**Folding camera drone for beginners**

**Who it is for**
- First-time pilots who want live pictures from the air and a drone that goes in a coat pocket or small bag.
- The buyer is a toy importer who supplies a large retail chain. The range is agreed afresh each year, and returns for knocks and broken blades decide whether a model stays.

**The product**
- A foldable quadcopter with a camera, opened and folded by hand.
- Volume: 300,000 a year.

**Size and mass**
- Open, over the spinning blades: 300 x 300 mm at most.
- Folded: 140 x 95 x 55 mm at most, to fit the carrying case.
- Ready to fly: 120 g at most.

**Flight**
- About 9 minutes of hover with the picture running, at 3.7 V and 13 W.
- Thrust at least 1.5 times the weight at 3.7 V.
- Flies indoors and in calm, dry air outdoors, 0 to 40 °C, with dust and grass about.
- Must not fold itself in flight.

**Pictures**
- One view that the user sets by hand, from straight ahead to straight down.
- One fixed view of the ground.

**Knocks and safety**
- Takes a momentary 10 N upward at any one rotor without damage.
- All rotors stop within 0.5 s when one is blocked.

**Fits with**
- Our 2.4 GHz handset, at 100 m in the open; pictures go to a phone by Wi-Fi.
- A 5 V, 500 mA USB port, through the micro-USB cable already in the box.

**Ownership**
- The battery is swapped without tools, so that a spare can charge meanwhile.
- A broken blade is replaced at home with one small screwdriver.

**Maker**
- A toy factory with plastics, printing, electronics and assembly departments, and the usual suppliers of metal parts, castings, springs, rubber, textiles, motors, batteries and packaging.

# The design

**What the numbers ask for**

The open and folded sizes pull against each other. Long flight on 13 W wants large rotors; the case wants almost none. I aim for 94 g, but adding up the pieces gives about 104 g, so I work the loads with 104 g. Each rotor then carries 0.104 x 9.81 / 4 = 0.26 N in hover. The worst structural case is the 10 N knock at a rotor, not thrust.

**Large, slow rotors**

Rotors of half the diameter would need no folding blades. But ideal hover power rises as one over the diameter, so about 12 W for the rotors would become 24 W, and flight time would nearly halve. I choose 108 mm rotors: 6.2 mm from axis to blade pivot and 48 mm from pivot to tip. The axes stand 158 mm apart in front, 163 mm at the rear and 141 mm fore and aft. Over the discs that makes about 271 x 249 mm. In plan the front tips pass the nose's flank by about 1.4 mm; larger discs would pass over the body.

**Arms on two storeys**

If all four arms folded at one height, each side would hold two arms next to each other, and each pod would push the other arm out. From a 19 mm half-waist that makes 2 x (19 + 9.3 + 5.5 + 18.6) = 105 mm, too wide for the case. So the rear arms sit 20.7 mm lower than the front ones. They fold forward first, and the front arms fold back over them.

A rigid propeller laid along the folded front arm would reach 54 mm past its axis and make the package about 166 mm long. Each rotor therefore has two blades that swing on pegs between a hub and a cap, and lie back along the arm. Folded, the aircraft measures about 124 x 83 x 48 mm; the rear blades set the width. The price is a folding order that the user must learn.

**Motor and gear**

Hover needs 2.35 mN m at 6,900 rpm at each rotor. A 7 x 16 mm coreless motor gives 0.58 mN m per ampere, so direct drive would draw about 2.35 / 0.58 = 4 A, more than its 3 A plug carries. A 9-tooth pinion and a 45-tooth crown gear give 5 to 1. At 85% efficiency, hover then takes 2.35 / (0.58 x 5 x 0.85) + 0.1 = 1.05 A. The controller's limit of 1.9 A gives 4.4 mN m.

The crown gear also turns the drive through a right angle, so the motor lies inside the arm instead of standing under the rotor. Gear and thrust both push the shaft up, and its collar runs on the upper of two sintered bronze bushes. The shaft has 0.22 mm of end play between the bushes, so that scatter in the mouldings does not pinch it.

**A hinge that passes wires and stays open**

A metal pin would fill the middle of the hinge, where the motor's leads want to go; leads led round the outside would bend at every fold. So each arm stands on a 4.6 mm pivot of the lower shell and has a hollow 6.4 mm post in a socket of the top shell. The leads rise through the post and only twist.

The 10 N knock on a rear rotor, 73.5 mm out, is 0.74 N m at the hinge. Pivot and post sit about 6 mm apart in height, so each takes some 120 N. The root is solid except for a 5 mm channel. Just outboard of the pivot its section modulus is about 35 mm³, which gives 702 / 35 = 20 MPa. That is about half of what ABS stands.

Rotor torque tries to fold the arm with up to 4.4 mN m. The arm's cover ends in a 2 mm tongue with a bump that drops into a dimple of the shell. I estimate 50 mN m to leave the dimple, still to be tested. A separate ball and spring would do the same with eight more pieces to handle.

**A body built round the battery**

The 650 mAh pouch cell holds 2.4 Wh. Four fifths of it at 13 W lasts 2.4 x 0.8 / 13 = 0.148 h, or 8.9 minutes. It shares a 28 x 69.5 x 12 mm case with its own charger, so a spare charges away from the aircraft. The pack slides into a tunnel from the tail and latches underneath. Chamfers on one side let it pass the door only one way up.

The flight board lies flat on posts above the tunnel; the video module and the downward camera lie in a cover below it. Front legs and two small fins on that cover carry the aircraft on the ground.

**Cameras**

The front camera sits in a head that turns 90° on two trunnions, with a solid stop at each end. A 1 mm O-ring cord on each trunnion, squeezed by 0.2 mm, holds the angle. A servo would add mass and wiring for a setting made by hand.

**Pieces and processes at 300,000 a year**

Injection moulding suits every plastic piece at this volume. Shells, arms, hubs and battery case are ABS, mostly with walls near 1 mm and drafts up to 1°. Arms are open below and closed by a cover, so the housing draws straight off its core. Blades are PP, which bends in a strike. The pinion is PA6 and the crown gear acetal; both run in grease. The light strip is tinted PC. Rotor shafts are cold headed from 420 stainless wire, then hardened, with ground journals. The barometer's foam pad is die cut. Motors, bushes, cell, camera modules, connectors and screws are bought.

**Currents and cables**

Each motor has its own MOSFET and shunt. A blocked motor would draw about 4.2 / 0.56 = 7.5 A from a full cell, so the controller holds each to 1.9 A, or 7.6 A for four, under the cell's 10 A cut-off. It cuts the current to all four when one has stalled for 0.1 s. But one MOSFET can't brake a motor. Each pair of blades has an inertia of about 0.7 kg mm², the air's 2.35 mN m fades with the square of the speed, and friction adds only 0.1 x 0.58 x 5 = 0.3 mN m, so I estimate that the free rotors would coast for another 0.8 s from hover. That is too long, so each motor needs a second MOSFET that closes it through 0.82 ohm as a brake; the model doesn't have it yet. At hover speed, 723 rad/s, the motor makes 0.58 x 5 x 0.723 = 2.1 V and would drive 2.1 / (0.56 + 0.82) = 1.5 A. That would brake the rotor with 4.4 mN m, no more than the gear teeth carry at the controller's limit. The braking fades with the speed, with a time constant of 0.7 x 0.723 / 4.4 = 0.115 s. With 0.3 mN m of friction, and leaving out the air's help, the rotor would stop in 0.115 x ln(1 + 4.4 / 0.3) = 0.32 s. From 8,900 rpm, at full thrust, the teeth would take 5.7 mN m and the stop 0.34 s. Near the end the blades can swing ahead on their pegs, as little then holds them straight. The aerial is a 31 mm wire, a quarter wave at 2.4 GHz. Forks on the lower shell hold the motor leads in line with the slits in the hinge sockets. All motor sockets have one polarity, so motors are bought in clockwise and anticlockwise pairs, told apart by lead colour; a mix-up in assembly is possible, so a check of each motor's direction must be added before the blades go on.

**Assembly and repair**

The lower shell comes first. Camera and belly go on while the flexes can still be reached, then the flight board. Each arm is built apart, with its plug passed through the post before the cover closes, and then stands on its pivot. Nose trim, plugs and top shell follow, with six body screws from below. Blades, caps and battery come last. One M1.4 screw per rotor releases both blades.

**Check against the brief**

- Open size: met, 271 x 249 mm against 300 x 300 mm.
- Folded size: met, 124 x 83 x 48 mm against 140 x 95 x 55 mm.
- Mass: met on the piece-by-piece sum, 104 g against 120 g; it misses my own aim of 94 g.
- Hover: 8.9 minutes worked, with no margin; to be tested.
- Thrust: 4 x 0.42 N against 1.02 N is 1.65 times the weight with 3.7 V at the motors. Board and leads lose some of the cell's voltage, so that loss must be worked out before release, and the thrust is to be tested. When the cell sags to 3.3 V I expect only 1.4, and climb will feel weak near the end.
- Staying open: 50 against 4.4 mN m; to be tested, also after many folds.
- Knock of 10 N: about 20 MPa in the arm's root, leaving out the notch at the pivot's bore. That notch, and the pivot and slit socket at 120 N each, have yet to be worked out; to be tested.
- Blocked rotor: missed as drawn, 0.1 + 0.8 = 0.9 s from hover against 0.5 s. With brakes it would be 0.1 + 0.32 = 0.42 s from hover and 0.44 s from full thrust. The 0.1 s is set in the controller; the gear teeth must be worked out for 5.7 mN m, and stopping with brakes is to be tested, with an eye on blades that swing on and on the gear teeth.
- Views: met, 0 to 90° in front and one fixed camera below.
- Radio reach of 100 m, and pictures by Wi-Fi: to be tested.
- Charging: met, 0.25 A from the 0.5 A port.
- Battery swap without tools and blade change with one screwdriver: met, by a finger latch and one cross-head screw per rotor.
- Dust and grass: vents and bushes are unsealed, which is a weak spot; to be tested. If grit gets in, the vents need a mesh and the bushes a shield.
- 0 to 40 °C: to be tested.

The model that follows has no motor brakes; they must be added to the flight board's circuit. Their test holds up its release: a finger can reach the blades, so all four rotors must first be shown to stop in time.

design.py (build123d, millimetres) builds the pieces and their assembly, and ends with product, the parts list, where each made piece names the folder of its shop programs. Its other words: bodies: what moves as one, the first standing still; joins: how the copies of a body hold; joints: a tree, each at 0 in the pose drawn; stops: copies that meet at the end of a range; couples: gears, screws, belts and cables; followers: pushed along until they touch; cables: drawn only; order: each copy with the way it comes from, and how far; show: about six seconds of the product at work; limbs: a latch, tab or flap that bends as part of its piece; yearly: how many are made in a year; spec: the ratings, loads, sizes and flows of such a product; drives: what moves each axis; tools: tool points with their payload; balances: it walks, flies, swims or balances. Part 1 of 3:

FILE: design.py
"""E88 folding camera quadcopter. The nose points to -y; left and right are as seen from in front of it."""

import math
from collections import namedtuple
from functools import cache

from build123d import *


WALL = 1.0
DRAFT = 1.0
PLAY = 0.1  # between mouldings that only meet

# Thread-forming screws: diameter, length, head across, head height, pilot hole, clearance hole
Screw = namedtuple("Screw", "d length head high pilot clear")
SMALL = Screw(1.4, 4, 2.7, 1.16, 1.1, 1.6)
LONG = SMALL._replace(length=6)
LARGE = Screw(1.7, 5, 3.2, 1.41, 1.35, 1.9)
HUB_SCREW, HUB_PITCH = LONG._replace(head=2.6, high=1), 0.3  # machine screw M1.4
HEAD_ROOM = SMALL.head + 0.2

# Arms. In an arm's own frame the rotor's axis is z, the hinge lies toward -x, and +y is the side that folds against the body.
# hinge: place on the right side; z: underside; angle: when open; fold: swing to the body; crank: hinge beside the arm's middle; side: 1 if it folds anticlockwise
Arm = namedtuple("Arm", "hinge z angle fold reach crank knee step leg side")
FRONT = Arm((21, -18), 27.5, -28.4, 118, 68.7, 5, -61.3, -50.3, True, 1)
REAR = Arm((21.5, 44), 6.8, 33, 122.6, 73.5, 2.7, -63, -55.5, False, -1)
ARM_W, ARM_H = 11, 11
ROOT_Z0, ROOT_Z1, ROOT_R = 3.5, 9.4, 5.2  # the flat root that enters the body
ROOT_PLAY, LIFT_PLAY = 0.2, 0.05  # under the root and in its slots; under the socket, against which it lies in flight
CHANNEL_W, CHANNEL_R, ROOT_DECK = 5, 1.4, 2.2  # the root is solid but for a channel under its deck
VENTS, VENT_Y, VENT_W = [(-22, 4), (-16.4, 4), (-11.3, 3)], 2.7, 1.8  # middle and length
POD_R = 9.3
CROWN_STEPS = [(8.3, 11), (8.2, 11.8), (7.4, 11.9), (7.2, 12.5), (4.2, 13), (4.1, 11.5)]  # radius, height
SKIRT_X, SKIRT_R, SKIRT_H = 2.9, 9.2, 5.2
NECK_X, NECK_W = -7.7, 14
SIDE_LUGS = [(-10, s * 6.4) for s in (-1, 1)]
LUG_D, LUG_H, LUG_BOSS_D, LUG_BOSS_TOP = 3.8, 2.8, 3.1, 8.8
POD_SCREW_R, POD_SCREW_ANGLE, POD_SEAT = 9.4, 25, 2
POD_LUGS = [(POD_SCREW_R * math.cos(math.radians(POD_SCREW_ANGLE)), s * POD_SCREW_R * math.sin(math.radians(POD_SCREW_ANGLE))) for s in (-1, 1)]
MID_LUG = 6.5  # the screw that holds the detent's tongue lies so far beyond the step
LUG_FLOOR = 1.2  # plastic under a screw's head
LEG_X, LEG_TOP, LEG_TIP, LEG_ROUND = 4.6, (7.6, 6.6), (5.4, 4.8), 1.7
POST_D, POST_H, POST_BORE = 6.4, 2.7, 4.4  # the arm's hollow post, which the motor's plug passes
PIVOT_D, PIVOT_H, HINGE_PLAY, LEAD_IN = 4.6, 2.6, 0.1, 0.35  # the lower shell's pivot, on which the arm stands until the body is closed
LEAD_SLIT, LEAD_Z = 2.2, 6.75  # the leads' way into the post and out of its socket
DETENT_R, DETENT_D, DETENT_BITE = 4.8, 2.2, 0.7  # bump on the tongue in which the cover ends
DETENT_PRELOAD = 0.2  # the bump is drawn so far into its dimple: the tongue still presses there, and holds the root up against its socket
TONGUE_T, TONGUE_PLAY, TONGUE_ROOT, LEDGE_L = 2, 0.25, -2, 1.2  # it bends from under two ledges, counted from the step

# Rotor drive, in the arm's frame
MOTOR_D, MOTOR_L, MOTOR_SHAFT, MOTOR_OUT = 7, 16, 1, 5
MOTOR_X, MOTOR_Z, CRADLES, MOTOR_END_PLAY = -8.6, 6, (-19.2, -13.6), 0.3
PAD_X, PAD_D, PAD_H = -10.9, 4, 2  # squeezed by a quarter, it presses the motor into the housing's cradle
MODULE, PINION_TEETH, CROWN_TEETH, PINION_SHIFT, BACKLASH = 0.3, 9, 45, 0.3, 0.12
PINION_X, PINION_L, PINION_TIP, PINION_ROOT = -7.9, 3, 1.72, 1.07
# The crown gear lies above the pinion, so thrust and tooth force both seat the shaft's collar on the upper bush. The teeth run in grease.
CROWN_R0, CROWN_R1, CROWN_TIP, CROWN_ROOT = 6.5, 7.4, 1.22, 1.87  # tooth ring; its tips and roots above the motor's axis
CROWN_Z0, CROWN_Z1, CROWN_HUB_D = 3.3, 8.8, 4.6
THRUST_D, THRUST_Z = 3.8, 9.5  # the shaft's collar, up to which the gear is pressed
PINION_PRESS, CROWN_PRESS, HUB_PRESS = 0.03, 0.04, 0.03  # each on a knurl
BUSH_BORE, BUSH_D, BUSH_L, BUSH_FLANGE_D, BUSH_FLANGE = 2.5, 4, 2, 5, 0.5
BUSH_SEAT, BUSH_BOSS_D = BUSH_D - 0.05, 6
LOWER_BUSH_Z, UPPER_BUSH_Z = CROWN_Z0 - 0.2, THRUST_Z + 0.02  # end play: at rest the gear lies on the pinion's flanks, and a push from above ends on the lower bush
SHAFT_D, SHAFT_SEAT_D, SHAFT_END_D, SHAFT_Z0, SHAFT_Z1 = BUSH_BORE - 0.04, 2.6, 2.3, 1.3, 16.2
TAPPED, DRILLED = 3.5, 4.1  # depths of the hub screw's hole in the shaft

# Propellers, in the arm's frame
HUB_L, HUB_W, PIVOT_X, PEG_D = 19.4, 7, 6.2, 2.4
COLLAR_D, COLLAR_Z = 5.6, 12
HUB_Z0, HUB_Z1, CAP_Z0, CAP_Z1, CAP_TOP = 15.6, 16.8, 18.7, 19.9, 20.5
HUB_BOSS_D, HUB_SEAT = 3.6, 19.3
BLADE_EYE, BLADE_ROOT_T = 3.1, 1.7
BLADE_Z = (HUB_Z1 + CAP_Z0) / 2
# along the blade, leading and trailing edge across it, their heights, camber, thickness
BLADE_ROWS = [(1.5, 2.4, -2.4, 0, 0, 0, 1.3), (4, 3.5, -3.5, 0.1, -0.3, 0.1, 1.2), (7, 5.3, -5.1, 0.7, -1.7, 0.6, 1.1),
              (10, 6, -6.9, 1, -2.9, 0.9, 1.05), (13.5, 6, -7.9, 1.1, -3.4, 1, 1),
              (18, 5.7, -7.5, 1.1, -3.1, 0.95, 0.95), (25, 5.2, -6.5, 0.9, -2.4, 0.8, 0.9),
              (35, 4.4, -5.1, 0.5, -1.6, 0.55, 0.85), (48, 3.4, -3.6, 0, -1.1, 0.3, 0.85)]
# Shares of the chord and of the thickness, from the round nose. The section keeps the mould's least wall until it tapers to its edge
AEROFOIL = [(0, 0), (0.02, 0.45), (0.1, 0.88), (0.35, 1), (0.7, 1), (0.87, 0.92)]
TRAILING_EDGE, BLADE_SECTIONS = 0.25, 19
RIM_X0, RIM_X1, RIM_HALF, RIM_Z, RIM_W, RIM_H = 5.15, 11.6, 3.5, 1.6, 0.9, 0.4  # the raised rim at a blade's root
BLADE_FOLD = 114.5  # how far a blade folds each way, until its rim meets the cap
STOWED = {FRONT: (70, 108, -76), REAR: (120, 74, -110)}  # hub to arm, and the blades' folds, for packing a clockwise rotor

# Body. Outlines are the right half, from the nose: x, y, corner radius.
WIDEST_Z = 40.5
BODY_NOSE = [(0, -62, 60), (15, -59, 4), (19.8, -53.6, 20), (23.9, -48.2, 4)]
BODY_SIDE = [(26.2, -32, 100), (27.1, -10.5, 1.6), (18.8, -2, 1.5)]
BODY_TAIL = [(18.4, 29, 100), (17.3, 46, 20), (12.9, 60, 3), (0, 61, 80)]
RIM_NOSE = [(0, -57.5, 100), (16.9, -56.4, 3), (20.6, -53, 10), (23.9, -47.8, 4)]
FLOOR_HALF = [(0, -50.5, 60), (13, -49.3, 4), (18, -46.8, 10), (22, -42.5, 4), (25.2, -32, 60), (26.2, -11.2, 1.6), (17.6, -2.6, 1.5)]
ROOF_ROWS = [(-64, 42.6, 12.4), (-43, 43.7, 14.1), (-22, 44, 14.7), (-1, 43.6, 14.5), (20, 42.4, 14.2), (42, 39.6, 13.2), (64, 34, 11.4)]  # y, height, crease
ROOF_CROWN, ROOF_SLOPE, ROOF_T, ROOF_EDGE = 0.5, 0.26, 1.1, 0.7
SEAM_Z, SEAM_STEP_Y = 34, 25
FLOOR_T = 1.1
SHOULDER_Z = FRONT.z + ROOT_Z0 - ROOT_PLAY - FLOOR_T
EAR_Z = REAR.z + ROOT_Z1 + ROOT_PLAY
EAR_FOOT = [(0, 19.3), (10, 19.3), (27.3, 34, 1.4), (26.8, 49.7, 3), (16, 60.3, 1.4), (0, 60.3)]
EAR_HEAD = [(0, 29), (10, 29), (26.8, 35.8, 1.4), (26.3, 49.5, 3), (15.7, 60, 1.4), (0, 60)]
EAR_HEAD_Z, EAR_CORNER, EAR_SLOPES = 28, (27, 35, 22.8), (0.22, 0.1)
EAR_FLOOR = [(0, 33), (15, 33), (23, 37, 3), (26.9, 42, 3), (26.8, 49.7, 3), (16, 60.3, 1.4), (0, 60.3)]
BOX_HALF, BOX_FRONT, BOX_REAR = 15.7, -36, 60.2  # battery tunnel
BOX_Z = REAR.z + ROOT_Z0 - ROOT_PLAY - FLOOR_T
TUNNEL_Z, TUNNEL_TOP = BOX_Z + FLOOR_T, 22.3
BRIDGES, BRIDGE_W = (1.5, 19, 40), 6
GUIDE_X, GUIDE_W, GUIDE_SLOT = 15.45, 4.8, 1.6  # forks that hold the motors' leads in line with the sockets' slits
GUIDES = {FRONT: (1.55, 41.4), REAR: (1.2, 23)}  # thickness and top
CHIN_TOP, CHIN_FOOT = (11.6, -56.5), (9.7, -55)
NOSE_SCREW, WAIST_SCREW, TAIL_SCREW = (19.5, -35.5), (17.5, -6.6), (17.6, 54.3)
BODY_SCREWS = [*((place, SHOULDER_Z, SHOULDER_Z + 1.7) for place in (NOSE_SCREW, WAIST_SCREW)), (TAIL_SCREW, BOX_Z, EAR_Z - LUG_FLOOR)]  # place, mouth of the well, seat
WELL_D, BOSS_D = 3.5, 3.8
BUTTON_Y, BUTTON_R, BUTTON_SLIT, BUTTON_NECK, BUTTON_ROOT = -1, 4.1, 0.6, 3.2, 4.9
BUTTON_NECK_T = 0.8  # the button stands 0.25 clear of its switch, so its neck is thinned to bend further
STRIP_Y, STRIP_L, STRIP_W = 21.6, 24.4, 4.4
TRIM_END, TRIM_DROP, TRIM_T = -45.5, 1.3, 1.7
TRIM_TAB_Y, TRIM_TAB_W, TRIM_TAB_Z = -54.7, 14, 32.4
GRILLE_COLUMNS, GRILLE_PITCH, GRILLE_ROWS, GRILLE_CELL = 9, 3.1, (36.2, 37.9, 39.6), (2.4, 0.9)
LAMP_D, LAMP_FLANGE, LAMP_X, LAMP_Z, LAMP_SEAT_Y = 3, 1, 19.3, 37.3, -48.6
LAMP_RECESS = [(15.8, 41.4), (17.3, 35.3), (21.4, 35.3), (22.9, 41.4)]  # x, z
BEZEL_W, BEZEL_H = 1.1, 0.25
BELLY_Z, BELLY_HALF, BELLY_FRONT, BELLY_REAR = 3.3, 15.2, -35.5, 47
BELLY_SCREWS, BELLY_SEAT = [(s * 11, y) for s in (-1, 1) for y in (-24, 31)], 4.7
BELLY_VENTS, BELLY_VENT_PITCH, BELLY_VENT_Y, BELLY_VENT_L = 7, 2.8, 13, 20
FIN_X, FIN_Y, FIN_L = 11, 41, 9
LEAD_HOLE_Y, LEAD_HOLE, FLEX_SLOT_Y = -28, (-9, 9, -32, -16), -49

# Cameras. The head and its bracket are built about the tilt axis.
TILT_Y, TILT_Z = -50, 24.2
HEAD_W, HEAD_H, HEAD_L, DRUM_R, DRUM_X, LENS_D = 13.2, 9.6, 8.3, 4.4, 9.4, 5.4
CHEEK_X0, CHEEK_X1, CHEEK_R, KNOB_X0, KNOB_X1, KNOB_R, KNOB_NECK_R = 9.6, 12.5, 4.6, 14.3, 15.6, 3, 2.2
DIMPLE_AT, DIMPLE_D, DIMPLE_Z, BROW_Y, BROW_GROOVE = (4.2, -4.9), 3.2, 3.6, -7.4, (0.5, 0.3)  # on top of the head
STUB_D, STUB_X, RING_X, RING_CORD, RING_GROOVE_D = 3, 7, 8, 1, 4.6  # trunnion with its friction ring
HEAD_SCREW_X, HEAD_SEAT = 5.1, 1.1
BRACKET_Y0, BRACKET_Y1, BRACKET_T, BRACKET_SCREW = 5, 11.4, 1.5, (6, 8.4)
SENSOR_W, SENSOR_T, SENSOR_LENS_D, SENSOR_L = 6, 2.8, 5.2, 4.8  # camera module
DOWN_CAMERA_Y, VIDEO_Y, VIDEO_SIZE, VIDEO_Z = -19, 10, (20, 32, 0.8), 5.5
VIDEO_PORT = 6.2  # its flex socket and its supply pads lie so far beside the middle
TILT_RANGE, BUTTON_SWING, LATCH_SWING, DETENT_SWING = 90, 4.7, 4.2, 3.7

# Battery pack, built from the middle of its tub's closed front edge. It goes in lid down, so its latch is under the tail
PACK_Y, PACK_W, PACK_L, PACK_H, PACK_WALL = -8, 28, 69.5, 12, 0.9
PACK_KEY = 1.6  # chamfer round the tub: it leads the pack under the bridges, and only this way up does the pack pass the door's corners
CELL_SIZE, CELL_Y = (25, 40, 8), 43
HOOK_YS, HOOK_W, HOOK_L, HOOK_BITE = (20.5, 66), 3.6, 7.4, 0.45
LATCH_ROOT, LATCH_W, LATCH_T, LATCH_PLAY = 46, 17, 1.7, 0.25
BARB_Y, BARB_W, BARB_L, BARB_H = 65.5, 2.5, 3.5, 1.1  # two barbs catch in the tunnel's floor, and let go at about 4.5 N
GRIP_Y, GRIP_W, GRIP_H, LIP_T, LIP_H = 59, 10, 2.2, 1.4, 5.2  # the finger presses the ribbed pad and draws the pack out by its lip
LID_RIBS, LID_RIB_H = (2.7, 8), 1.5
CHARGER_SIZE, CHARGER_Y, CHARGER_Z = (25, 17, 0.8), 1.1, 2.4
CHARGER_PEGS, PEG_HOLE = [(-10, 14.5), (10, 14.5)], 1.6
USB_X, CHARGE_LAMP_X, CONTACT_X, CONTACT_PITCH = -6, 0.4, 6, 4
CONTACT_SIZE = (8, 7, 4)
CELL_PADS, CELL_PAD_Y = (6.2, 2.4), 15

# Flight board
BOARD_W, BOARD_Y0, BOARD_Y1, BOARD_T, BOARD_Z = 27, -24, 43, 0.8, 26.45
BOARD_POST_X = 10.5
BOARD_SCREWS = [(s * BOARD_POST_X, y) for s in (-1, 1) for y in (BRIDGES[0], BRIDGES[-1])]
MOTOR_SOCKETS = {FRONT: (8.5, -15), REAR: (10.4, 35)}
MOTOR_PITCH, MOTOR_SOCKET, MOTOR_PLUG, PLUG_SEAT = 1.2, (4.2, 4.5, 1.4), (3.2, 3.6, 1.25), 0.3
LAMP_SOCKET, VIDEO_SOCKET = (11.2, -6.6), (0, -21)
SOCKET_PITCH, SOCKET_D, SOCKET_H, PLUG_H = 1.25, 3.2, 4.2, 5.7
SWITCH_H, SWITCH_TRAVEL = 15, 0.25
BLADE_HEADER_X, BLADE_HEADER_Y = -CONTACT_X, PACK_Y - 2.2
BAROMETER, BAROMETER_SIZE = (-8.5, 19), (2, 2.5, 0.95)
FOAM_SIZE, FOAM_R, FOAM_POST_D = (7, 6, 3), 1, 5.8  # stuck to a post of the top shell; its bare face keeps draught and light off the barometer
AERIAL_AT, AERIAL_L, AERIAL_RISE, AERIAL_DROP, AERIAL_BEND = (-3.8, 41.4), 31, 7, 10, 2.5  # a quarter wave
WIRE_D = 0.7
BOARD_TOP = BOARD_Z + BOARD_T


ON_BASE = (Align.CENTER, Align.CENTER, Align.MIN)
FORWARD = Plane.XZ  # sketches are (x, z), heights are -y


def tan(degrees):
    return math.tan(math.radians(degrees))


def polar(r, degrees, about=(0, 0)):
    return about[0] + r * math.cos(math.radians(degrees)), about[1] + r * math.sin(math.radians(degrees))


def paired(*places):
    """Each place on both sides of the middle."""
    return [(s * p[0], *p[1:]) for p in places for s in (-1, 1)]


def both_halves(half):
    """The whole of a symmetric outline; a sharp corner on the middle is only a point of a straight edge."""
    half = [c for c in half if c[0] or len(c) > 2]
    return half + [(-c[0], *c[1:]) for c in reversed(half) if c[0]]


def rectangle(x0, x1, y0, y1, r=0):
    return [(x0, y0, r), (x1, y0, r), (x1, y1, r), (x0, y1, r)]


def outline(corners, z=0, inset=0):
    """A face at height z through corners (x, y, radius), moved in by inset."""
    if sum(a[0] * b[1] - a[1] * b[0] for a, b in zip(corners, corners[1:] + corners[:1])) < 0:
        corners = corners[::-1]
    points, edges, ends = [Vector(c[0], c[1], z) for c in corners], [], []
    for k, corner in enumerate(corners):
        a, b = (points[k] - points[k - 1]).normalized(), (points[(k + 1) % len(points)] - points[k]).normalized()
        turn, inward = math.atan2(a.cross(b).Z, a.dot(b)), Vector(0, 0, 1).cross(a + b).normalized()
        tip, way = points[k] + inward * (inset / math.cos(turn / 2)), math.copysign(1, turn)
        r = max(corner[2] - way * inset, 0.2) if len(corner) > 2 and corner[2] else 0
        run = r * math.tan(abs(turn) / 2)
        ends.append((tip - a * run, tip + inward * (way * r * (1 / math.cos(turn / 2) - 1)), tip + b * run) if r else (tip,))
    for here, following in zip(ends, ends[1:] + ends[:1]):
        edges += [Edge.make_three_point_arc(*here)] if len(here) > 1 else []
        edges.append(Edge.make_line(here[-1], following[0]))
    return Face(Wire(edges))


def prism(corners, root, tip, inset=0, draft=DRAFT, to=None, on=Plane.XY, mode=Mode.ADD):
    """A pad or pocket with that outline at height root; toward tip it narrows by the draft, or changes to the outline to."""
    faces = [outline(corners, root, inset), outline(to, tip, inset) if to else outline(corners, tip, inset + abs(tip - root) * tan(draft))]
    return loft([on.location * face for face in faces], ruled=True, mode=mode)


def boss(places, d, root, tip, draft=DRAFT / 2, mode=Mode.ADD):
    """Round posts or holes, d across at height root, that narrow by the draft toward tip."""
    radii = [d / 2, d / 2 - abs(tip - root) * tan(draft)]
    with Locations(*[(x, y, min(root, tip)) for x, y in places]):
        if draft:
            Cone(*(radii if tip > root else radii[::-1]), abs(tip - root), align=ON_BASE, mode=mode)
        else:
            Cylinder(d / 2, abs(tip - root), align=ON_BASE, mode=mode)


def bore(places, d, mouth, floor, draft=0):
    boss(places, d, mouth, floor, draft, Mode.SUBTRACT)


def block(x0, x1, y0, y1, z0, z1, mode=Mode.ADD):
    with Locations(((x0 + x1) / 2, (y0 + y1) / 2, (z0 + z1) / 2)):
        Box(abs(x1 - x0), abs(y1 - y0), abs(z1 - z0), mode=mode)


def turned(profile, axis=Axis.Z, mode=Mode.ADD):
    """Revolves a profile of (x, z) points."""
    return revolve(Face(Wire.make_polygon([(x, 0, z) for x, z in profile])), axis, mode=mode)


def across(profile, width, mode=Mode.ADD):
    """Extrudes a profile of (x, z) points to both sides."""
    return extrude(Face(Wire.make_polygon([(x, 0, z) for x, z in profile])), width / 2, both=True, mode=mode)


# ---------------------------------------------------------------- arms

def hinge_of(arm):
    return -arm.reach, arm.crank


def neck_angle(arm):
    """Direction of the cranked root, from the hinge outward."""
    return -math.degrees(math.atan2(arm.crank, arm.knee + arm.reach))


def on_neck(arm, along, beside):
    return polar(beside, neck_angle(arm) + 90, polar(along, neck_angle(arm), hinge_of(arm)))


def arm_plan(arm):
    half, mitre = ARM_W / 2, ARM_W / 2 * tan(-neck_angle(arm) / 2)
    return [(-4, -half), (-4, half), (arm.knee + mitre, half, 7), (*on_neck(arm, -ROOT_R, ROOT_R), ROOT_R - 0.15),
            (*on_neck(arm, -ROOT_R, -ROOT_R), ROOT_R - 0.15), (arm.knee - mitre, -half, 7)]


def channel_plan(arm, flare=3):
    """The root's channel, from the wall round the pivot to where it flares into the hollow arm."""
    half, start = CHANNEL_W / 2, PIVOT_D / 2 + WALL
    mitre = half * tan(-neck_angle(arm) / 2)
    side = [(0, half + flare), (arm.step + 6, half + flare), (arm.step - 0.5, half)][:3 if flare else 1]
    return [*side, (arm.knee + mitre, half, 4), *[(*on_neck(arm, start, s * half), CHANNEL_R) for s in (1, -1)],
            (arm.knee - mitre, -half, 7), *[(x, -y) for x, y in reversed(side)]]


def mid_lug(arm):
    return arm.step + MID_LUG, 0


def underside(arm, lift=0):
    """The arm's lower face from the root to the pod, as (x, z) points."""
    return [(-arm.reach - 20, ROOT_Z0 + lift), (arm.step - 2 + lift / 2, ROOT_Z0 + lift), (arm.step + 3.5 + lift / 2, lift), (20, lift)]


@cache
def under_arm(arm, lift=0):
    line = underside(arm, lift)
    with BuildPart() as below:
        across([*line, (line[-1][0], -40), (line[0][0], -40)], 60)
    return below.part


@cache
def over_root(arm):
    """What the step takes off the arm's top: the root rises to meet the top on the outer side, and leaves a triangular facet."""
    rows = [(-arm.reach - 12, 0, ROOT_Z1, ROOT_Z1), (arm.step - 5.5, 0, ROOT_Z1, ROOT_Z1), (arm.step - 1, 0.8, ARM_H - 0.3, ROOT_Z1 - 0.2),
            (arm.step - 0.5, 3.2, ARM_H + 0.1, ARM_H + 0.1)]
    half = ARM_W / 2 + 0.2
    with BuildPart() as above:
        loft([Face(Wire.make_polygon([(x + skew * (y + half) / ARM_W, y, z)
                                      for y, z in [(-16, outer), (-half, outer), (half, inner), (16, inner), (16, 20), (-16, 20)]]))
              for x, skew, outer, inner in rows], ruled=True)
    return above.part


@cache
def arm_room(arm, wall=WALL):
    with BuildPart() as room:
        prism(arm_plan(arm), -1, ARM_H - wall, wall - tan(DRAFT))
        across([(-arm.reach - 12, ROOT_Z1 - wall), (arm.step + 0.5, ROOT_Z1 - wall), (arm.step + 4, ARM_H + 0.2 - wall), (-arm.reach - 12, ARM_H + 0.2 - wall)],
               40, Mode.SUBTRACT)
        r = POD_R - wall
        turned([(0, -1), (r + tan(DRAFT), -1), (r - 10 * tan(DRAFT), 10), (r - 1.6, CROWN_STEPS[-1][1] - wall / 2 + 0.3),
                (5.9 - wall, CROWN_STEPS[-1][1] - wall / 2 + 0.5), (5.6 - wall, CROWN_STEPS[-1][1] - wall), (0, CROWN_STEPS[-1][1] - wall)])
    return room.part


SKIRT_SEAM = (POD_R ** 2 - SKIRT_R ** 2 + SKIRT_X ** 2) / (2 * SKIRT_X)  # where the cover's skirt comes out of the pod


@cache
def cover_notches():
    """Room in the housing's wall for the cover's lugs and skirt."""
    with BuildPart() as notches:
        prism(rectangle(SIDE_LUGS[0][0] - LUG_D / 2 - PLAY, SIDE_LUGS[0][0] + LUG_D / 2 + PLAY, -POD_R, POD_R), LUG_H, -1, draft=-DRAFT / 2)
        prism(rectangle(SKIRT_SEAM - 2 * PLAY, 18, -14, 14), -1, SKIRT_H)
    return notches.part


def vent_slots(z, y):
    with BuildSketch(Plane.XY.offset(z), mode=Mode.PRIVATE) as slots:
        for x, length in VENTS:
            with Locations((x, -y), (x, y)):
                SlotOverall(length, VENT_W)
    return slots.sketch


def motor_seat():
    with Locations(Location((MOTOR_X - MOTOR_L / 2, 0, MOTOR_Z), (0, 90, 0))):
        Cylinder(MOTOR_D / 2, MOTOR_L + MOTOR_END_PLAY, mode=Mode.SUBTRACT)


@cache
def arm_housing(arm):
    inner, ceiling, hinge = ARM_W / 2 - WALL / 2, ARM_H - WALL / 2, hinge_of(arm)
    deck, tongue = ROOT_Z1 - ROOT_DECK, arm.step + TONGUE_ROOT
    with BuildPart() as housing:
        prism(arm_plan(arm), 0, ARM_H)
        fillet(housing.edges().group_by(Axis.Z)[-1].filter_by(Axis.X), 0.5)
        add(over_root(arm), mode=Mode.SUBTRACT)
        prism(rectangle(NECK_X, -3, -NECK_W / 2, NECK_W / 2, 0.7), 0, ARM_H - 0.2)
        turned([(0, 0), (POD_R, 0), (POD_R - 0.18, ARM_H - 0.5), (POD_R - 0.3, ARM_H - 0.12), (POD_R - 0.65, ARM_H + 0.05),
                *[(r, z + 0.05 * (k == 0)) for k, (r, z) in enumerate(CROWN_STEPS)], (0, CROWN_STEPS[-1][1])])
        add(under_arm(arm), mode=Mode.SUBTRACT)
        add([arm_room(arm), cover_notches()], mode=Mode.SUBTRACT)
        with BuildPart() as lining:  # fills the root round its channel and the pivot's bore
            add(arm_room(arm, WALL / 2))
            block(-arm.reach - 12, arm.step + 4.5, -20, 20, 0, ARM_H, Mode.INTERSECT)
            add(under_arm(arm), mode=Mode.SUBTRACT)
            with BuildPart(mode=Mode.SUBTRACT) as hollow:
                prism(channel_plan(arm), 0, ARM_H)
                prism([on_neck(arm, *p[:2]) for p in rectangle(0, PIVOT_D, -LEAD_SLIT / 2, LEAD_SLIT / 2)], 0, ARM_H, draft=DRAFT / 2)
                boss([hinge], PIVOT_D + HINGE_PLAY, 0, ROOT_Z0 + PIVOT_H, draft=0)
                boss([hinge], PIVOT_D + HINGE_PLAY, ROOT_Z0 + PIVOT_H, ARM_H, DRAFT)
                boss([hinge], PIVOT_D + HINGE_PLAY + 2 * LEAD_IN, ROOT_Z0, ROOT_Z0 + LEAD_IN + PLAY, 45)
                across([(-arm.reach - 12, deck), (arm.step - 0.5, deck), (arm.step + 5, ARM_H - 0.5), (arm.step + 5, 15), (-arm.reach - 12, 15)], 40, Mode.SUBTRACT)
        for s in (-1, 1):  # ledges from under which the detent's tongue bends
            prism(rectangle(tongue, tongue + LEDGE_L, s * LEAD_SLIT / 2, s * CHANNEL_W * 0.6), deck + 0.3, ROOT_Z0 + TONGUE_T, draft=0)
        # screw bosses; those at the sides are open on top, and have a small web
        boss(SIDE_LUGS, LUG_BOSS_D, LUG_H, LUG_BOSS_TOP)
        for x, y in SIDE_LUGS:
            s = math.copysign(1, y)
            prism([(x, s * inner), (x, y), (x - LUG_D / 2, y), (x - LUG_D / 2 - 1.2, s * inner)], LUG_H, LUG_BOSS_TOP - 0.5)
        boss(POD_LUGS, LUG_BOSS_D, SKIRT_H, LUG_BOSS_TOP + 0.7)
        boss([mid_lug(arm)], LUG_BOSS_D + 0.2, ceiling, LUG_H)
        bore(SIDE_LUGS, SMALL.pilot, LUG_H, LUG_BOSS_TOP)
        bore(POD_LUGS, SMALL.pilot, SKIRT_H, LUG_BOSS_TOP - 0.2)
        bore([mid_lug(arm)], SMALL.pilot + 0.05, LUG_H, ARM_H - WALL, 0.6 * DRAFT)
        # motor cradle with a stop at each end
        for x in CRADLES:
            prism(rectangle(x - 0.5, x + 0.5, -inner, inner), ceiling, MOTOR_Z + PLAY, draft=DRAFT / 2)
        prism(rectangle(MOTOR_X - 0.9, MOTOR_X + 0.9, -2.4, 2.4), ceiling, MOTOR_Z + 2.2, draft=0)
        prism(rectangle(MOTOR_X - MOTOR_L - 1.2, MOTOR_X - MOTOR_L - MOTOR_END_PLAY / 2, -2.4, 2.4), ceiling, MOTOR_Z + 1.6, draft=0)
        motor_seat()
        for x in (arm.step + MID_LUG, -28):  # ribs on which the cover lies
            for s in (-1, 1):
                prism(rectangle(x - 0.55, x + 0.55, s * 3.6, s * inner), ceiling, WALL, draft=DRAFT / 2)
        # seat of the upper bush
        boss([(0, 0)], BUSH_BOSS_D, CROWN_STEPS[-1][1] - WALL / 2, UPPER_BUSH_Z + BUSH_FLANGE)
        bore([(0, 0)], BUSH_SEAT, UPPER_BUSH_Z, ARM_H + 1)
        # hinge post, through which the leads rise
        boss([hinge], POST_D, ROOT_Z1 - 0.1, ROOT_Z1 + POST_H, draft=0)
        chamfer(housing.edges().filter_by(GeomType.CIRCLE).filter_by_position(Axis.Z, ROOT_Z1 + POST_H - 0.01, ROOT_Z1 + POST_H + 0.01), LEAD_IN)
        bore([hinge], POST_BORE + 0.1, deck, ROOT_Z1 + POST_H, 0.6 * DRAFT)
        extrude(vent_slots(ARM_H + 0.1, VENT_Y), -WALL - 0.2, mode=Mode.SUBTRACT)
    return housing.part


def leg_section(size, z):
    return outline(rectangle(LEG_X - size[0] / 2, LEG_X + size[0] / 2, -size[1] / 2, size[1] / 2, 0.42 * size[1]), z)


@cache
def leg_core(arm):
    with BuildPart() as core:
        prism(rectangle(BUSH_BOSS_D / 2 + 0.2, LEG_X + LEG_TOP[0] / 2 - 1.1, -2.4, 2.4, 1.8), WALL + 0.1,
              2 - arm.z, to=rectangle(LEG_X - 0.9, LEG_X + 1.5, -1.3, 1.3, 1.1))
    return core.part


POD_SEATS = [(place, POD_SEAT) for place in POD_LUGS]


def arm_seats(arm):
    return [(place, LUG_H - LUG_FLOOR) for place in (*SIDE_LUGS, mid_lug(arm))]


@cache
def arm_cover(arm):
    inner, top, lug = ARM_W / 2 - WALL - 2 * PLAY, ROOT_Z0 + TONGUE_T, mid_lug(arm)
    with BuildPart() as cover:
        prism(arm_plan(arm), 0, top, WALL + PLAY)
        prism(channel_plan(arm), 0, top, TONGUE_PLAY, mode=Mode.INTERSECT)
        add(under_arm(arm, WALL), mode=Mode.INTERSECT)
        with BuildPart() as tongue:  # the detent's spring, thick all the way from its screw, and its bump
            across([(-arm.reach, 0), (lug[0], 0), (lug[0], LUG_H - 0.3), (arm.step + 3.5, LUG_H - 0.3), (arm.step + TONGUE_ROOT + LEDGE_L, top), (-arm.reach, top)], 20)
            prism(channel_plan(arm, 0), 0, top, TONGUE_PLAY, mode=Mode.INTERSECT)
        add(under_arm(arm), mode=Mode.SUBTRACT)
        boss([on_neck(arm, DETENT_R, 0)], DETENT_D, ROOT_Z0, ROOT_Z0 - ROOT_PLAY - DETENT_BITE, draft=45)
        boss([(0, 0)], 2 * (POD_R - WALL - PLAY), 0, WALL, draft=0)
        # skirt round the outer half of the pod, with the socket for a propeller guard
        with BuildPart() as skirt:
            boss([(SKIRT_X, 0)], 2 * SKIRT_R, 0, SKIRT_H, DRAFT)
            fillet(skirt.edges().filter_by(GeomType.CIRCLE).sort_by(Axis.Z)[0], 0.5)
            prism(rectangle(SKIRT_SEAM, 18, -14, 14), 0, SKIRT_H, mode=Mode.INTERSECT)
            boss([(0.2, 0)], 2 * (POD_R - WALL), SKIRT_H, WALL, DRAFT, Mode.SUBTRACT)
            prism(rectangle(SKIRT_X + SKIRT_R - 1.6, 18, -2, 2, 0.4), SKIRT_H, 1.4, mode=Mode.SUBTRACT)
        for x, y in SIDE_LUGS:  # a riser, and an eye that stands out over the screw's head
            s = math.copysign(1, y)
            block(x - LUG_D / 2, x + LUG_D / 2, y - s * (HEAD_ROOM / 2 + WALL), y - s * HEAD_ROOM / 2, 0, LUG_H)
            block(x - LUG_D / 2, x + LUG_D / 2, y - s * HEAD_ROOM / 2, y, LUG_H - LUG_FLOOR, LUG_H)
        boss(SIDE_LUGS, LUG_D, LUG_H - LUG_FLOOR, LUG_H, draft=0)
        boss([lug], HEAD_ROOM + 2 * WALL, WALL / 2, LUG_H)
        boss([polar(POD_SCREW_R - 0.4, s * POD_SCREW_ANGLE) for s in (-1, 1)], LUG_D + 0.4, 0.6, LUG_H)
        boss(POD_LUGS, LUG_BOSS_D + 0.4, POD_SEAT, SKIRT_H)
        for x in CRADLES:
            prism(rectangle(x - 0.55, x + 0.55, -inner + 1, inner - 1), WALL / 2, MOTOR_Z - 2.4, draft=DRAFT / 2)
        motor_seat()
        boss([(0, 0)], BUSH_BOSS_D, WALL / 2, LOWER_BUSH_Z - BUSH_FLANGE)
        if arm.leg:
            with BuildPart() as leg:
                loft([leg_section(LEG_TOP, 0), leg_section(LEG_TIP, -arm.z)], ruled=True)
                fillet(leg.edges().group_by(Axis.Z)[0], LEG_ROUND)
            add(leg_core(arm), mode=Mode.SUBTRACT)
        bore([(0, 0)], BUSH_SEAT, LOWER_BUSH_Z, LOWER_BUSH_Z - BUSH_L - 0.05)
        for place, seat in arm_seats(arm) + POD_SEATS:
            if place not in SIDE_LUGS:
                bore([place], HEAD_ROOM, 0, seat)
            bore([place], SMALL.clear, seat, SKIRT_H)
        extrude(vent_slots(-0.1, VENT_Y - 0.4), WALL + 0.2, mode=Mode.SUBTRACT)
    return cover.part


def make_front_right_arm():
    return arm_housing(FRONT)


def make_front_left_arm():
    return mirror(arm_housing(FRONT), Plane.XZ)


def make_rear_left_arm():
    return arm_housing(REAR)


def make_rear_right_arm():
    return mirror(arm_housing(REAR), Plane.XZ)


def make_front_right_cover():
    return arm_cover(FRONT)


def make_front_left_cover():
    return mirror(arm_cover(FRONT), Plane.XZ)


def make_rear_left_cover():
    return arm_cover(REAR)


def make_rear_right_cover():
    return mirror(arm_cover(REAR), Plane.XZ)


# ---------------------------------------------------------------- rotor drive

PINION_BASE = MODULE * PINION_TEETH / 2 * math.cos(math.radians(20))


def pinion_half_tooth(r):
    """Half the angle of a pinion tooth at radius r, in degrees."""
    pressure = math.acos(min(PINION_BASE / r, 1))
    return math.degrees((math.pi / 2 + 2 * PINION_SHIFT * tan(20)) / PINION_TEETH + tan(20) - math.radians(20) - math.tan(pressure) + pressure)


def make_pinion():
    radii = (PINION_BASE, (PINION_BASE + PINION_TIP) / 2, PINION_TIP)
    with BuildPart() as pinion:
        with BuildSketch():
            with BuildLine():
                for k in range(PINION_TEETH):
                    at, root = k * 360 / PINION_TEETH, pinion_half_tooth(PINION_BASE)
                    for s in (-1, 1):
                        Line(polar(PINION_ROOT, at + s * root), polar(PINION_BASE, at + s * root))
                        ThreePointArc(*[polar(r, at + s * pinion_half_tooth(r)) for r in radii])
                    Line(*[polar(PINION_TIP, at + s * pinion_half_tooth(PINION_TIP)) for s in (-1, 1)])
                    Line(polar(PINION_ROOT, at + root), polar(PINION_ROOT, at + 360 / PINION_TEETH - root))
            make_face()
        extrude(amount=PINION_L)
        bore([(0, 0)], MOTOR_SHAFT - PINION_PRESS, 0, PINION_L)
        bore([(0, 0)], MOTOR_SHAFT + 0.15, 0, 0.25, draft=25)
    return pinion.part


def crown_tooth_section(r):
    """At each radius the crown gear is a rack to the pinion, with a pressure angle of its own."""
    rolling = r * PINION_TEETH / CROWN_TEETH
    slope = math.tan(math.acos(PINION_BASE / rolling))
    half = math.pi * r / CROWN_TEETH - rolling * math.radians(pinion_half_tooth(rolling)) - BACKLASH / 2
    points = [(r, s * (half + (depth - rolling) * slope), MOTOR_Z + depth) for s, depth in ((-1, CROWN_ROOT), (1, CROWN_ROOT), (1, CROWN_TIP), (-1, CROWN_TIP))]
    return Face(Wire.make_polygon(points))


def make_crown_gear():
    web, hub, hole = MOTOR_Z + CROWN_ROOT, CROWN_HUB_D / 2, (SHAFT_SEAT_D - CROWN_PRESS) / 2
    with BuildPart() as gear:
        turned([(hole, CROWN_Z0), (hub - 0.05, CROWN_Z0), (hub + 0.05, web - 0.3), (hub + 0.35, web), (CROWN_R1 + 0.05, web),
                (CROWN_R1 + 0.05, CROWN_Z1), (hole + 0.25, CROWN_Z1), (hole, CROWN_Z1 - 0.3)])
        tooth = loft([crown_tooth_section(r) for r in (CROWN_R0, CROWN_R1)], ruled=True, mode=Mode.PRIVATE)
        with PolarLocations(0, CROWN_TEETH):
            add(tooth)
    return gear.part


def shaft_profile(journal=SHAFT_D):
    """From below: journal, the gear's seat, collar, journal, and the hub's seat, which is thin enough to pass through the upper bush."""
    r, seat, end, edge = journal / 2, SHAFT_SEAT_D / 2, SHAFT_END_D / 2, 0.2
    return [(0, SHAFT_Z0), (SHAFT_D / 2 - edge, SHAFT_Z0), (r, SHAFT_Z0 + edge), (r, CROWN_Z0 + edge), (seat, CROWN_Z0 + 2 * edge), (seat, CROWN_Z1),
            (THRUST_D / 2, CROWN_Z1), (THRUST_D / 2, THRUST_Z), (r, THRUST_Z), (r, COLLAR_Z - edge), (end, COLLAR_Z),
            (end, SHAFT_Z1 - edge), (end - edge / 2, SHAFT_Z1), (0, SHAFT_Z1)]


def make_rotor_shaft():
    """Both seats are knurled; the end is tapped for the hub screw."""
    with BuildPart() as shaft:
        turned(shaft_profile())
        bore([(0, 0)], HUB_SCREW.d, SHAFT_Z1, SHAFT_Z1 - TAPPED)
        bore([(0, 0)], HUB_SCREW.d - HUB_PITCH, SHAFT_Z1, SHAFT_Z1 - DRILLED)
    return shaft.part


def make_bush():
    with BuildPart() as bush:
        turned([(BUSH_BORE / 2, 0), (BUSH_FLANGE_D / 2, 0), (BUSH_FLANGE_D / 2, BUSH_FLANGE), (BUSH_D / 2, BUSH_FLANGE),
                (BUSH_D / 2, BUSH_L - 0.3), (BUSH_D / 2 - 0.15, BUSH_L), (BUSH_BORE / 2, BUSH_L)])
    return bush.part


# ---------------------------------------------------------------- propellers

PEGS = paired((PIVOT_X, 0))
BLADE_RIM = [(RIM_X0, -RIM_HALF, 0.6), (RIM_X1 - 3, -RIM_HALF + 0.2, 3.5), (RIM_X1, 0, 1.8), (RIM_X1 - 3, RIM_HALF - 0.2, 3.5), (RIM_X0, RIM_HALF, 0.6)]


def make_hub():
    with BuildPart() as hub:
        with BuildSketch(Plane.XY.offset(HUB_Z0)):
            SlotOverall(HUB_L - 0.6, HUB_W - 0.6)
        extrude(amount=HUB_Z1 - HUB_Z0)
        boss([(0, 0)], COLLAR_D, HUB_Z0, COLLAR_Z, DRAFT)
        boss([(0, 0)], HUB_BOSS_D, HUB_Z1, HUB_SEAT - WALL, draft=0)
        boss(PEGS, PEG_D, HUB_Z1, CAP_Z1, draft=0)
        chamfer(hub.edges().group_by(Axis.Z)[-1], 0.3)
        bore([(0, 0)], SHAFT_END_D - HUB_PRESS, COLLAR_Z, SHAFT_Z1)  # the hub screw draws this bore's floor onto the shaft's end
        bore([(0, 0)], SHAFT_END_D + 0.3, COLLAR_Z, COLLAR_Z + 0.35, draft=30)
        bore([(0, 0)], HUB_SCREW.clear, HUB_SEAT, SHAFT_Z1)
    return hub.part


def make_hub_cap():
    rib, ring = 0.7, PEG_D / 2 + 0.8
    with BuildPart() as cap:
        with BuildSketch(Plane.XY.offset(CAP_Z0)):
            SlotOverall(HUB_L, HUB_W)
        extrude(amount=CAP_TOP - CAP_Z0)
        fillet(cap.edges().group_by(Axis.Z)[-1], 0.3)
        with BuildSketch(Plane.XY.offset(CAP_Z1)):  # pockets between the rim, the rings and their ribs
            SlotOverall(HUB_L - 1.6, HUB_W - 1.6)
            Circle(SMALL.head / 2 + 0.8, mode=Mode.SUBTRACT)
            Rectangle(2 * PIVOT_X, rib, mode=Mode.SUBTRACT)
            with Locations(*PEGS):
                Circle(ring, mode=Mode.SUBTRACT)
            with Locations(*[Location((*polar(2, way + turn, (x, 0)), 0), way + turn) for (x, _), way in zip(PEGS, (180, 0)) for turn in (-60, 60)]):
                Rectangle(2.4, rib, mode=Mode.SUBTRACT)
        extrude(amount=1, mode=Mode.SUBTRACT)
        boss([(0, 0)], HUB_BOSS_D + 0.6, CAP_Z0, HUB_SEAT - WALL, draft=30)
        bore(PEGS, PEG_D + PLAY, CAP_TOP, CAP_Z0)
        bore([(0, 0)], HEAD_ROOM, CAP_TOP, HUB_SEAT)
        bore([(0, 0)], HUB_SCREW.clear, HUB_SEAT, HUB_SEAT - WALL)
    return cap.part


def evenly(rows, count):
    """Rows at even steps along the first column, on curves that never overshoot the given ones."""
    rates = [[(v - u) / (b[0] - a[0]) for u, v in zip(a, b)] for a, b in zip(rows, rows[1:])]
    slopes = [rates[0], *([2 * p * q / (p + q) if p * q > 0 else 0 for p, q in zip(a, b)] for a, b in zip(rates, rates[1:])), rates[-1]]
    for i in range(count):
        x = rows[0][0] + i * (rows[-1][0] - rows[0][0]) / (count - 1)
        k = min(sum(row[0] <= x for row in rows), len(rows) - 1) - 1
        h = rows[k + 1][0] - rows[k][0]
        t = (x - rows[k][0]) / h
        yield [(1 + 2 * t) * (1 - t) ** 2 * a + t * (1 - t) ** 2 * h * p + t * t * (3 - 2 * t) * b + t * t * (t - 1) * h * q
               for a, b, p, q in zip(rows[k], rows[k + 1], slopes[k], slopes[k + 1])]


def blade_line(row, face):
    """Points from the leading to the trailing edge, on the upper face (1), the camber line (0) or the lower face (-1)."""
    x, lead, trail, high, low, camber, thick = row
    return [(x, lead + (trail - lead) * t, high + (low - high) * t + 4 * camber * t * (1 - t) + face * share * thick / 2)
            for t, share in (*AEROFOIL, (1, TRAILING_EDGE / thick))]


def blade_section(row):
    """One curve from the trailing edge over the back, round the nose and home under the blade."""
    points, steps = blade_line(row, 1)[::-1] + blade_line(row, -1)[1:], [*(math.sqrt(t) for t, _ in AEROFOIL), 1]
    skin = Edge.make_spline([Vector(p) for p in points], parameters=[-u for u in steps[::-1]] + steps[1:])
    return Face(Wire([skin, Edge.make_line(points[-1], points[0])]))


@cache
def under_camber():
    """All that lies under the blade's camber surface, which runs on level beyond its edges and ends."""
    rows = list(evenly(BLADE_ROWS, BLADE_SECTIONS))
    lines = [blade_line(row, 0) for row in ([-20, *rows[0][1:]], *rows, [rows[-1][0] + 20, *rows[-1][1:]])]
    with BuildPart() as below:
        loft([Face(Wire.make_polygon([(x, 30, -30), (x, 30, line[0][2]), *line, (x, -30, line[-1][2]), (x, -30, -30)]))
              for line in lines for x in line[0][:1]], ruled=True)
    return below.part


@cache
def make_anticlockwise_blade():
    tip, flat = BLADE_ROWS[-1], BLADE_ROOT_T / 2
    with BuildPart() as blade:
        loft([blade_section(row) for row in evenly(BLADE_ROWS, BLADE_SECTIONS)])
        prism([(-5, -20), (tip[0] - 0.2, tip[2] - 0.1, 1.8), (tip[0] - 0.2, tip[1] + 0.1, 1.8), (-5, 18)], -6, 6, draft=0, mode=Mode.INTERSECT)  # rounds the tip
        boss([(0, 0)], 2 * BLADE_EYE, -flat, flat, draft=0)
        with BuildPart() as shield:  # the root's flat land, and on it a rim that is open toward the hub, whose cap stops it
            prism([(1.2, -2.3), (RIM_X0 + 1, 0.2 - RIM_HALF), (RIM_X0 + 1, RIM_HALF - 0.2), (1.2, 2.3)], -3, flat - 0.05, draft=0)
            prism(BLADE_RIM, -3, RIM_Z, draft=DRAFT)
            add(under_camber(), mode=Mode.SUBTRACT)
        prism([(x - 1.2 * (x == RIM_X0), y, r) for x, y, r in BLADE_RIM], RIM_Z + 0.1, RIM_Z - RIM_H, RIM_W, draft=5, mode=Mode.SUBTRACT)
        bore([(0, 0)], PEG_D + 0.2, -1, 1)
    return blade.part


def make_clockwise_blade():
    return mirror(make_anticlockwise_blade(), Plane.XZ)


# ---------------------------------------------------------------- body

BODY = both_halves(BODY_NOSE + BODY_SIDE + BODY_TAIL)
HINGES = [(arm, place) for arm in (FRONT, REAR) for place in paired(arm.hinge)]


def body_inset(z):
    return (z - WIDEST_Z) * tan(DRAFT)


def in_body(arm, point, swing=0):
    """Where a point of the right arm lies in plan, with the arm swung so far from open."""
    x, y = point[0] + arm.reach, arm.side * (point[1] - arm.crank)
    return polar(math.hypot(x, y), math.degrees(math.atan2(y, x)) + arm.angle + arm.side * swing, arm.hinge)


def root_sweep(arm):
    """What the right arm's root sweeps, from the open stop to the waist."""
    knee = arm_plan(arm)[-1]
    stop = [in_body(arm, p) for p in (on_neck(arm, 0, -ROOT_R + 0.04), (knee[0], knee[1] + 0.04), (arm.step + 8, knee[1] + 0.04))]
    y = arm.hinge[1] + arm.side * 17.5
    return [*stop, (stop[-1][0], y), (19.2, y), (18.6, y - arm.side * 1.5), (BOX_HALF - 0.1, y - arm.side * 4), (BOX_HALF - 0.1, arm.hinge[1])]


@cache
def root_slots(arm, mouth, floor):
    with BuildPart() as slots:
        prism(root_sweep(arm), floor, mouth, draft=-DRAFT)
        mirror(about=Plane.YZ)
    return slots.part


@cache
def under_roof(drop=0):
    """All that lies under the roof, lowered by drop: a crowned middle facet and a sloping one on each side."""
    sections, wide = [], 32
    for y, top, crease in ROOF_ROWS:
        z = top - drop - ROOF_CROWN
        sections.append(FORWARD.location * outline(both_halves([(0, top - drop + ROOF_CROWN / 3, 100), (crease, z, 2),
                                                                (wide, z - (wide - crease) * ROOF_SLOPE), (wide, 5)]), -y))
    with BuildPart() as roof:
        loft(sections)
    return roof.part

def roof_z(y):
    """Height of the roof's middle, near enough for what hangs from it."""
    (y0, z0, _), (y1, z1, _) = next(pair for pair in zip(ROOF_ROWS, ROOF_ROWS[1:]) if y <= pair[1][0])
    return z0 + (z1 - z0) * (y - y0) / (y1 - y0)


@cache
def canopy(wall=0):
    """The top shell's outer form with its two ears; with wall, the room inside."""
    foot = EAR_Z - bool(wall)
    with BuildPart() as form:
        prism(BODY, foot, 46, wall + body_inset(foot))
        add(under_roof(wall * ROOF_T), mode=Mode.INTERSECT)
        if not wall:
            roof = form.faces().filter_by(lambda face: face.normal_at().Z > 0.7)
            fillet([edge for edge in roof.edges() if sum(any(edge.is_same(e) for e in face.edges()) for face in roof) == 1], ROOF_EDGE)
        with BuildPart() as ears:
            prism(both_halves(EAR_FOOT), EAR_Z - 0.02 * bool(wall), EAR_HEAD_Z, wall * 1.1, to=both_halves(EAR_HEAD))
            for s in (-1, 1):
                split(bisect_by=Plane((s * EAR_CORNER[0], EAR_CORNER[1], EAR_CORNER[2] - wall * ROOF_T), z_dir=(s * EAR_SLOPES[0], EAR_SLOPES[1], 1)),
                      keep=Keep.BOTTOM)
    return form.part


@cache
def canopy_openings():
    """What is open below the top shell's rim: the stepped seam, the nose, the front arms' slots and the battery's door."""
    with BuildPart() as openings:
        block(-40, 40, -70, TRIM_END, SEAM_Z - 1, 45)
        add(under_roof(TRIM_DROP), mode=Mode.INTERSECT)
        prism(rectangle(-40, 40, -75, SEAM_STEP_Y + 0.3), EAR_Z - 1, SEAM_Z)
        add(root_slots(FRONT, SEAM_Z - 1, FRONT.z + ROOT_Z1 + ROOT_PLAY))
        door = PACK_W / 2 + 0.2
        prism(both_halves([(door + 0.1, EAR_Z - 1), (door, TUNNEL_TOP - PACK_KEY), (door - PACK_KEY, TUNNEL_TOP)]), -70, -55, draft=0, on=FORWARD)
    return openings.part


def make_top_shell():
    socket = POST_D + HINGE_PLAY
    with BuildPart() as shell:
        add(canopy())
        add([canopy(WALL), canopy_openings()], mode=Mode.SUBTRACT)
        with BuildPart() as fittings:  # all that hangs from the roof
            for ends in ((NOSE_SCREW, FRONT.hinge), (FRONT.hinge, WAIST_SCREW), (NOSE_SCREW, (27, NOSE_SCREW[1]))):  # ribs from the front hinges to their screws
                for start, end in zip(*[[Vector(p) for p in paired(place)] for place in ends]):
                    prism(rectangle(0, (end - start).length, -0.5, 0.5), FRONT.z + ROOT_Z1 + 2 * ROOT_PLAY, 44, draft=-DRAFT / 2,
                          on=Plane(start, x_dir=end - start, z_dir=(0, 0, 1)))
            for arm, (x, y) in HINGES:
                z, out = arm.z + ROOT_Z1 + LIFT_PLAY, math.copysign(1, x)
                boss([(x, y)], socket + 2 * WALL, z, z + 7, -DRAFT)
                prism(rectangle(x, x + 7 * out, y - 3, y + 3), z + ROOT_PLAY, z + 7, draft=-DRAFT / 2)  # joins the socket to the wall
                bore([(x, y)], socket, z, z + POST_H + PLAY)
                bore([(x, y)], POST_BORE + 0.9, z, z + 7, DRAFT / 2)
                bore([(x, y)], socket + 2 * LEAD_IN, z, z + LEAD_IN + PLAY, 45)
                slit = rectangle(x, x - 5 * out, y - LEAD_SLIT / 2, y + LEAD_SLIT / 2)  # way out for the leads, with a flared mouth
                prism(slit, z, z + 7, mode=Mode.SUBTRACT)
                prism(slit, z, z + 0.7, -0.4, 35, mode=Mode.SUBTRACT)
            for x, y in paired((LAMP_X, LAMP_SEAT_Y + LAMP_FLANGE + PLAY)):  # stands behind a lamp, between its legs
                prism(rectangle(x - 0.5, x + 0.5, y, y + 2.6), LAMP_Z - 1, 44, draft=-DRAFT / 2)
            for x, y in paired(TAIL_SCREW):  # joins the rear screw's boss to the ear's wall
                prism(rectangle(0, 4, -1.8, 1.8), EAR_Z, EAR_HEAD_Z, draft=-DRAFT / 2, on=Plane((x, y, 0), x_dir=(math.copysign(1, x), 1, 0), z_dir=(0, 0, 1)))
            for place, _, seat in BODY_SCREWS:
                boss(paired(place), BOSS_D, seat + LUG_FLOOR, seat + 13, -DRAFT / 2)
                bore(paired(place), LARGE.pilot + 0.05, seat + LUG_FLOOR, seat + 13, 0.6 * DRAFT)
            prism(rectangle(-0.45, 0.45, BOARD_Y1 + 0.7, BOX_REAR + 1), TUNNEL_TOP, 40, draft=-DRAFT / 2)  # rail that keeps the pack level from the door to the bridges
            boss([BAROMETER], FOAM_POST_D, BOARD_TOP + FOAM_SIZE[2], 44, -DRAFT / 2)
            bore([BAROMETER], FOAM_POST_D - 1.8, BOARD_TOP + FOAM_SIZE[2], 44, DRAFT / 2)
            prism(rectangle(-6, 6, -57.2, -56.2), WIDEST_Z - 0.8, 44, draft=0)  # backs the nose trim
            with BuildPart(mode=Mode.INTERSECT) as room:  # the rear sockets reach below the ears' rim, down to the arms' roots
                add(canopy(WALL / 2))
                boss(paired(REAR.hinge), socket + 3 * WALL, EAR_Z - 1, EAR_Z, draft=0)
        with BuildPart(mode=Mode.SUBTRACT) as relief:  # thins the button's neck and the roof at its root
            block(-BUTTON_NECK, BUTTON_NECK, BUTTON_Y + 3.4, BUTTON_ROOT + 2, 40, 45)
            add(under_roof(BUTTON_NECK_T), mode=Mode.INTERSECT)
        with BuildSketch(Plane.XY.offset(45)):  # the button's slit and the light strip's window
            with Locations((0, BUTTON_Y)):
                Circle(BUTTON_R + BUTTON_SLIT)
            with Locations((0, (BUTTON_Y + BUTTON_ROOT) / 2)):
                Rectangle(BUTTON_NECK + 2 * BUTTON_SLIT, BUTTON_ROOT - BUTTON_Y)
                Rectangle(BUTTON_NECK, 9, mode=Mode.SUBTRACT)
            with Locations((0, BUTTON_Y)):
                Circle(BUTTON_R, mode=Mode.SUBTRACT)
            with Locations((0, STRIP_Y)):
                SlotOverall(STRIP_L, STRIP_W, rotation=90)
        extrude(amount=-6, mode=Mode.SUBTRACT)
        with BuildSketch(Plane.XY.offset(roof_z(BUTTON_Y) - 0.2)):  # relief on the button
            with Locations((0, BUTTON_Y)):
                Circle(3)
                Circle(2.3, mode=Mode.SUBTRACT)
                with Locations((0, 1.4)):
                    Rectangle(2.2, 4, mode=Mode.SUBTRACT)
                    Rectangle(0.7, 3.6)
        extrude(amount=1, mode=Mode.SUBTRACT)
    return shell.part


def make_light_strip():
    with BuildPart() as strip:
        with BuildSketch(Plane.XY.offset(36)):
            with Locations((0, STRIP_Y)):
                SlotOverall(STRIP_L + 4, STRIP_W + 4, rotation=90)
        extrude(amount=9)
        add(under_roof(ROOF_T + 0.05), mode=Mode.INTERSECT)
        with BuildPart() as lens:
            with BuildSketch(Plane.XY.offset(36)):
                with Locations((0, STRIP_Y)):
                    SlotOverall(STRIP_L - PLAY, STRIP_W - PLAY, rotation=90)
            extrude(amount=9)
            add(under_roof(-0.15), mode=Mode.INTERSECT)
        add(under_roof(ROOF_T + 1.1), mode=Mode.SUBTRACT)
    return strip.part


def nose_band(inset):
    """The nose's form: it leans back under the roof's edge."""
    upper, lower = [both_halves(nose + [BODY_SIDE[0][:2]]) for nose in (BODY_NOSE, RIM_NOSE)]
    faces = [outline(lower, SEAM_Z + PLAY - bool(inset), inset + 0.1), outline(upper, WIDEST_Z + 1, inset + 0.05)]
    return loft(faces, ruled=True, mode=Mode.PRIVATE)


def make_nose_trim():
    with BuildPart() as trim:
        add(nose_band(0))
        add(nose_band(TRIM_T), mode=Mode.SUBTRACT)
        with BuildPart() as sockets:
            with BuildSketch(FORWARD.offset(-LAMP_SEAT_Y)):
                with Locations(*paired((LAMP_X, LAMP_Z))):
                    Circle(LAMP_D / 2 + 0.95)
            extrude(amount=9, taper=-DRAFT)
            add(nose_band(TRIM_T / 2), mode=Mode.INTERSECT)
        with BuildPart() as bezels:  # a raised frame round each lamp's recess
            for s in (-1, 1):
                prism([(s * x, z, 0.6) for x, z in LAMP_RECESS], -LAMP_SEAT_Y, 60, -BEZEL_W, DRAFT / 2, on=FORWARD)
            add(nose_band(-BEZEL_H), mode=Mode.INTERSECT)
            add(nose_band(TRIM_T / 2), mode=Mode.SUBTRACT)
        block(-40, 40, TRIM_END - PLAY, 0, 20, 50, Mode.SUBTRACT)
        add(under_roof(TRIM_DROP + PLAY), mode=Mode.INTERSECT)
        split(bisect_by=Plane((0, TRIM_END + 1, SEAM_Z + PLAY), z_dir=(0, tan(0.7 * DRAFT), 1)))
        block(-TRIM_TAB_W / 2, TRIM_TAB_W / 2, TRIM_TAB_Y, TRIM_TAB_Y + 1.1, TRIM_TAB_Z, SEAM_Z + 1.3)
        block(-TRIM_TAB_W / 2, TRIM_TAB_W / 2, TRIM_TAB_Y - 1.8, TRIM_TAB_Y, SEAM_Z + 2.5 * PLAY, SEAM_Z + 1.3)
        with BuildPart(mode=Mode.SUBTRACT) as recesses:
            with BuildSketch(FORWARD.offset(46)):
                with Locations(*[(0, z) for z in GRILLE_ROWS]):
                    with GridLocations(GRILLE_PITCH, 0, GRILLE_COLUMNS, 1):
                        Rectangle(*GRILLE_CELL)
            extrude(amount=20)
            for s in (-1, 1):
                prism([(s * x, z, 0.6) for x, z in LAMP_RECESS], 58, 46, -0.1, on=FORWARD)
            add(nose_band(0.7), mode=Mode.SUBTRACT)
        with BuildSketch(FORWARD.offset(-LAMP_SEAT_Y)):
            with Locations(*paired((LAMP_X, LAMP_Z))):
                Circle(LAMP_D / 2 - 0.025)
        extrude(amount=9, mode=Mode.SUBTRACT)
    return trim.part


@cache
def hull(wall=0):
    """The lower shell's outer form: tray, chin, battery tunnel and ear floors; with wall, the room inside."""
    rise = wall * FLOOR_T
    rim, floor = [both_halves([*half, (half[-1][0] - 0.25, SEAM_STEP_Y - PLAY + 2 * wall)]) for half in (RIM_NOSE + BODY_SIDE, FLOOR_HALF)]
    with BuildPart() as form:
        prism(floor, SHOULDER_Z + rise, SEAM_Z + rise, 0.78 * wall, to=rim)
        prism(rectangle(-CHIN_FOOT[0], CHIN_FOOT[0], CHIN_FOOT[1], -44, 1.2), SHOULDER_Z + rise, SEAM_Z + rise,
              0.78 * wall, to=rectangle(-CHIN_TOP[0], CHIN_TOP[0], CHIN_TOP[1], -44, 1.2))
        prism(rectangle(-BOX_HALF, BOX_HALF, BOX_FRONT, BOX_REAR, 1.6), SHOULDER_Z + rise + 0.3, BOX_Z + rise, wall)
        if not wall:
            prism(both_halves(EAR_FLOOR), EAR_Z, BOX_Z)
    return form.part


@cache
def hull_openings():
    """What is open above the lower shell's rim."""
    with BuildPart() as openings:
        prism(rectangle(-40, 40, SEAM_STEP_Y - 2 * PLAY, 75), SEAM_Z + 1, EAR_Z, -0.1)
        add(root_slots(FRONT, SEAM_Z + 1, SHOULDER_Z + FLOOR_T))
        add(root_slots(REAR, EAR_Z + 1, TUNNEL_Z))
        prism(rectangle(-PACK_W / 2 - 0.4, PACK_W / 2 + 0.4, 55, 70), EAR_Z + 1, TUNNEL_Z)
    return openings.part
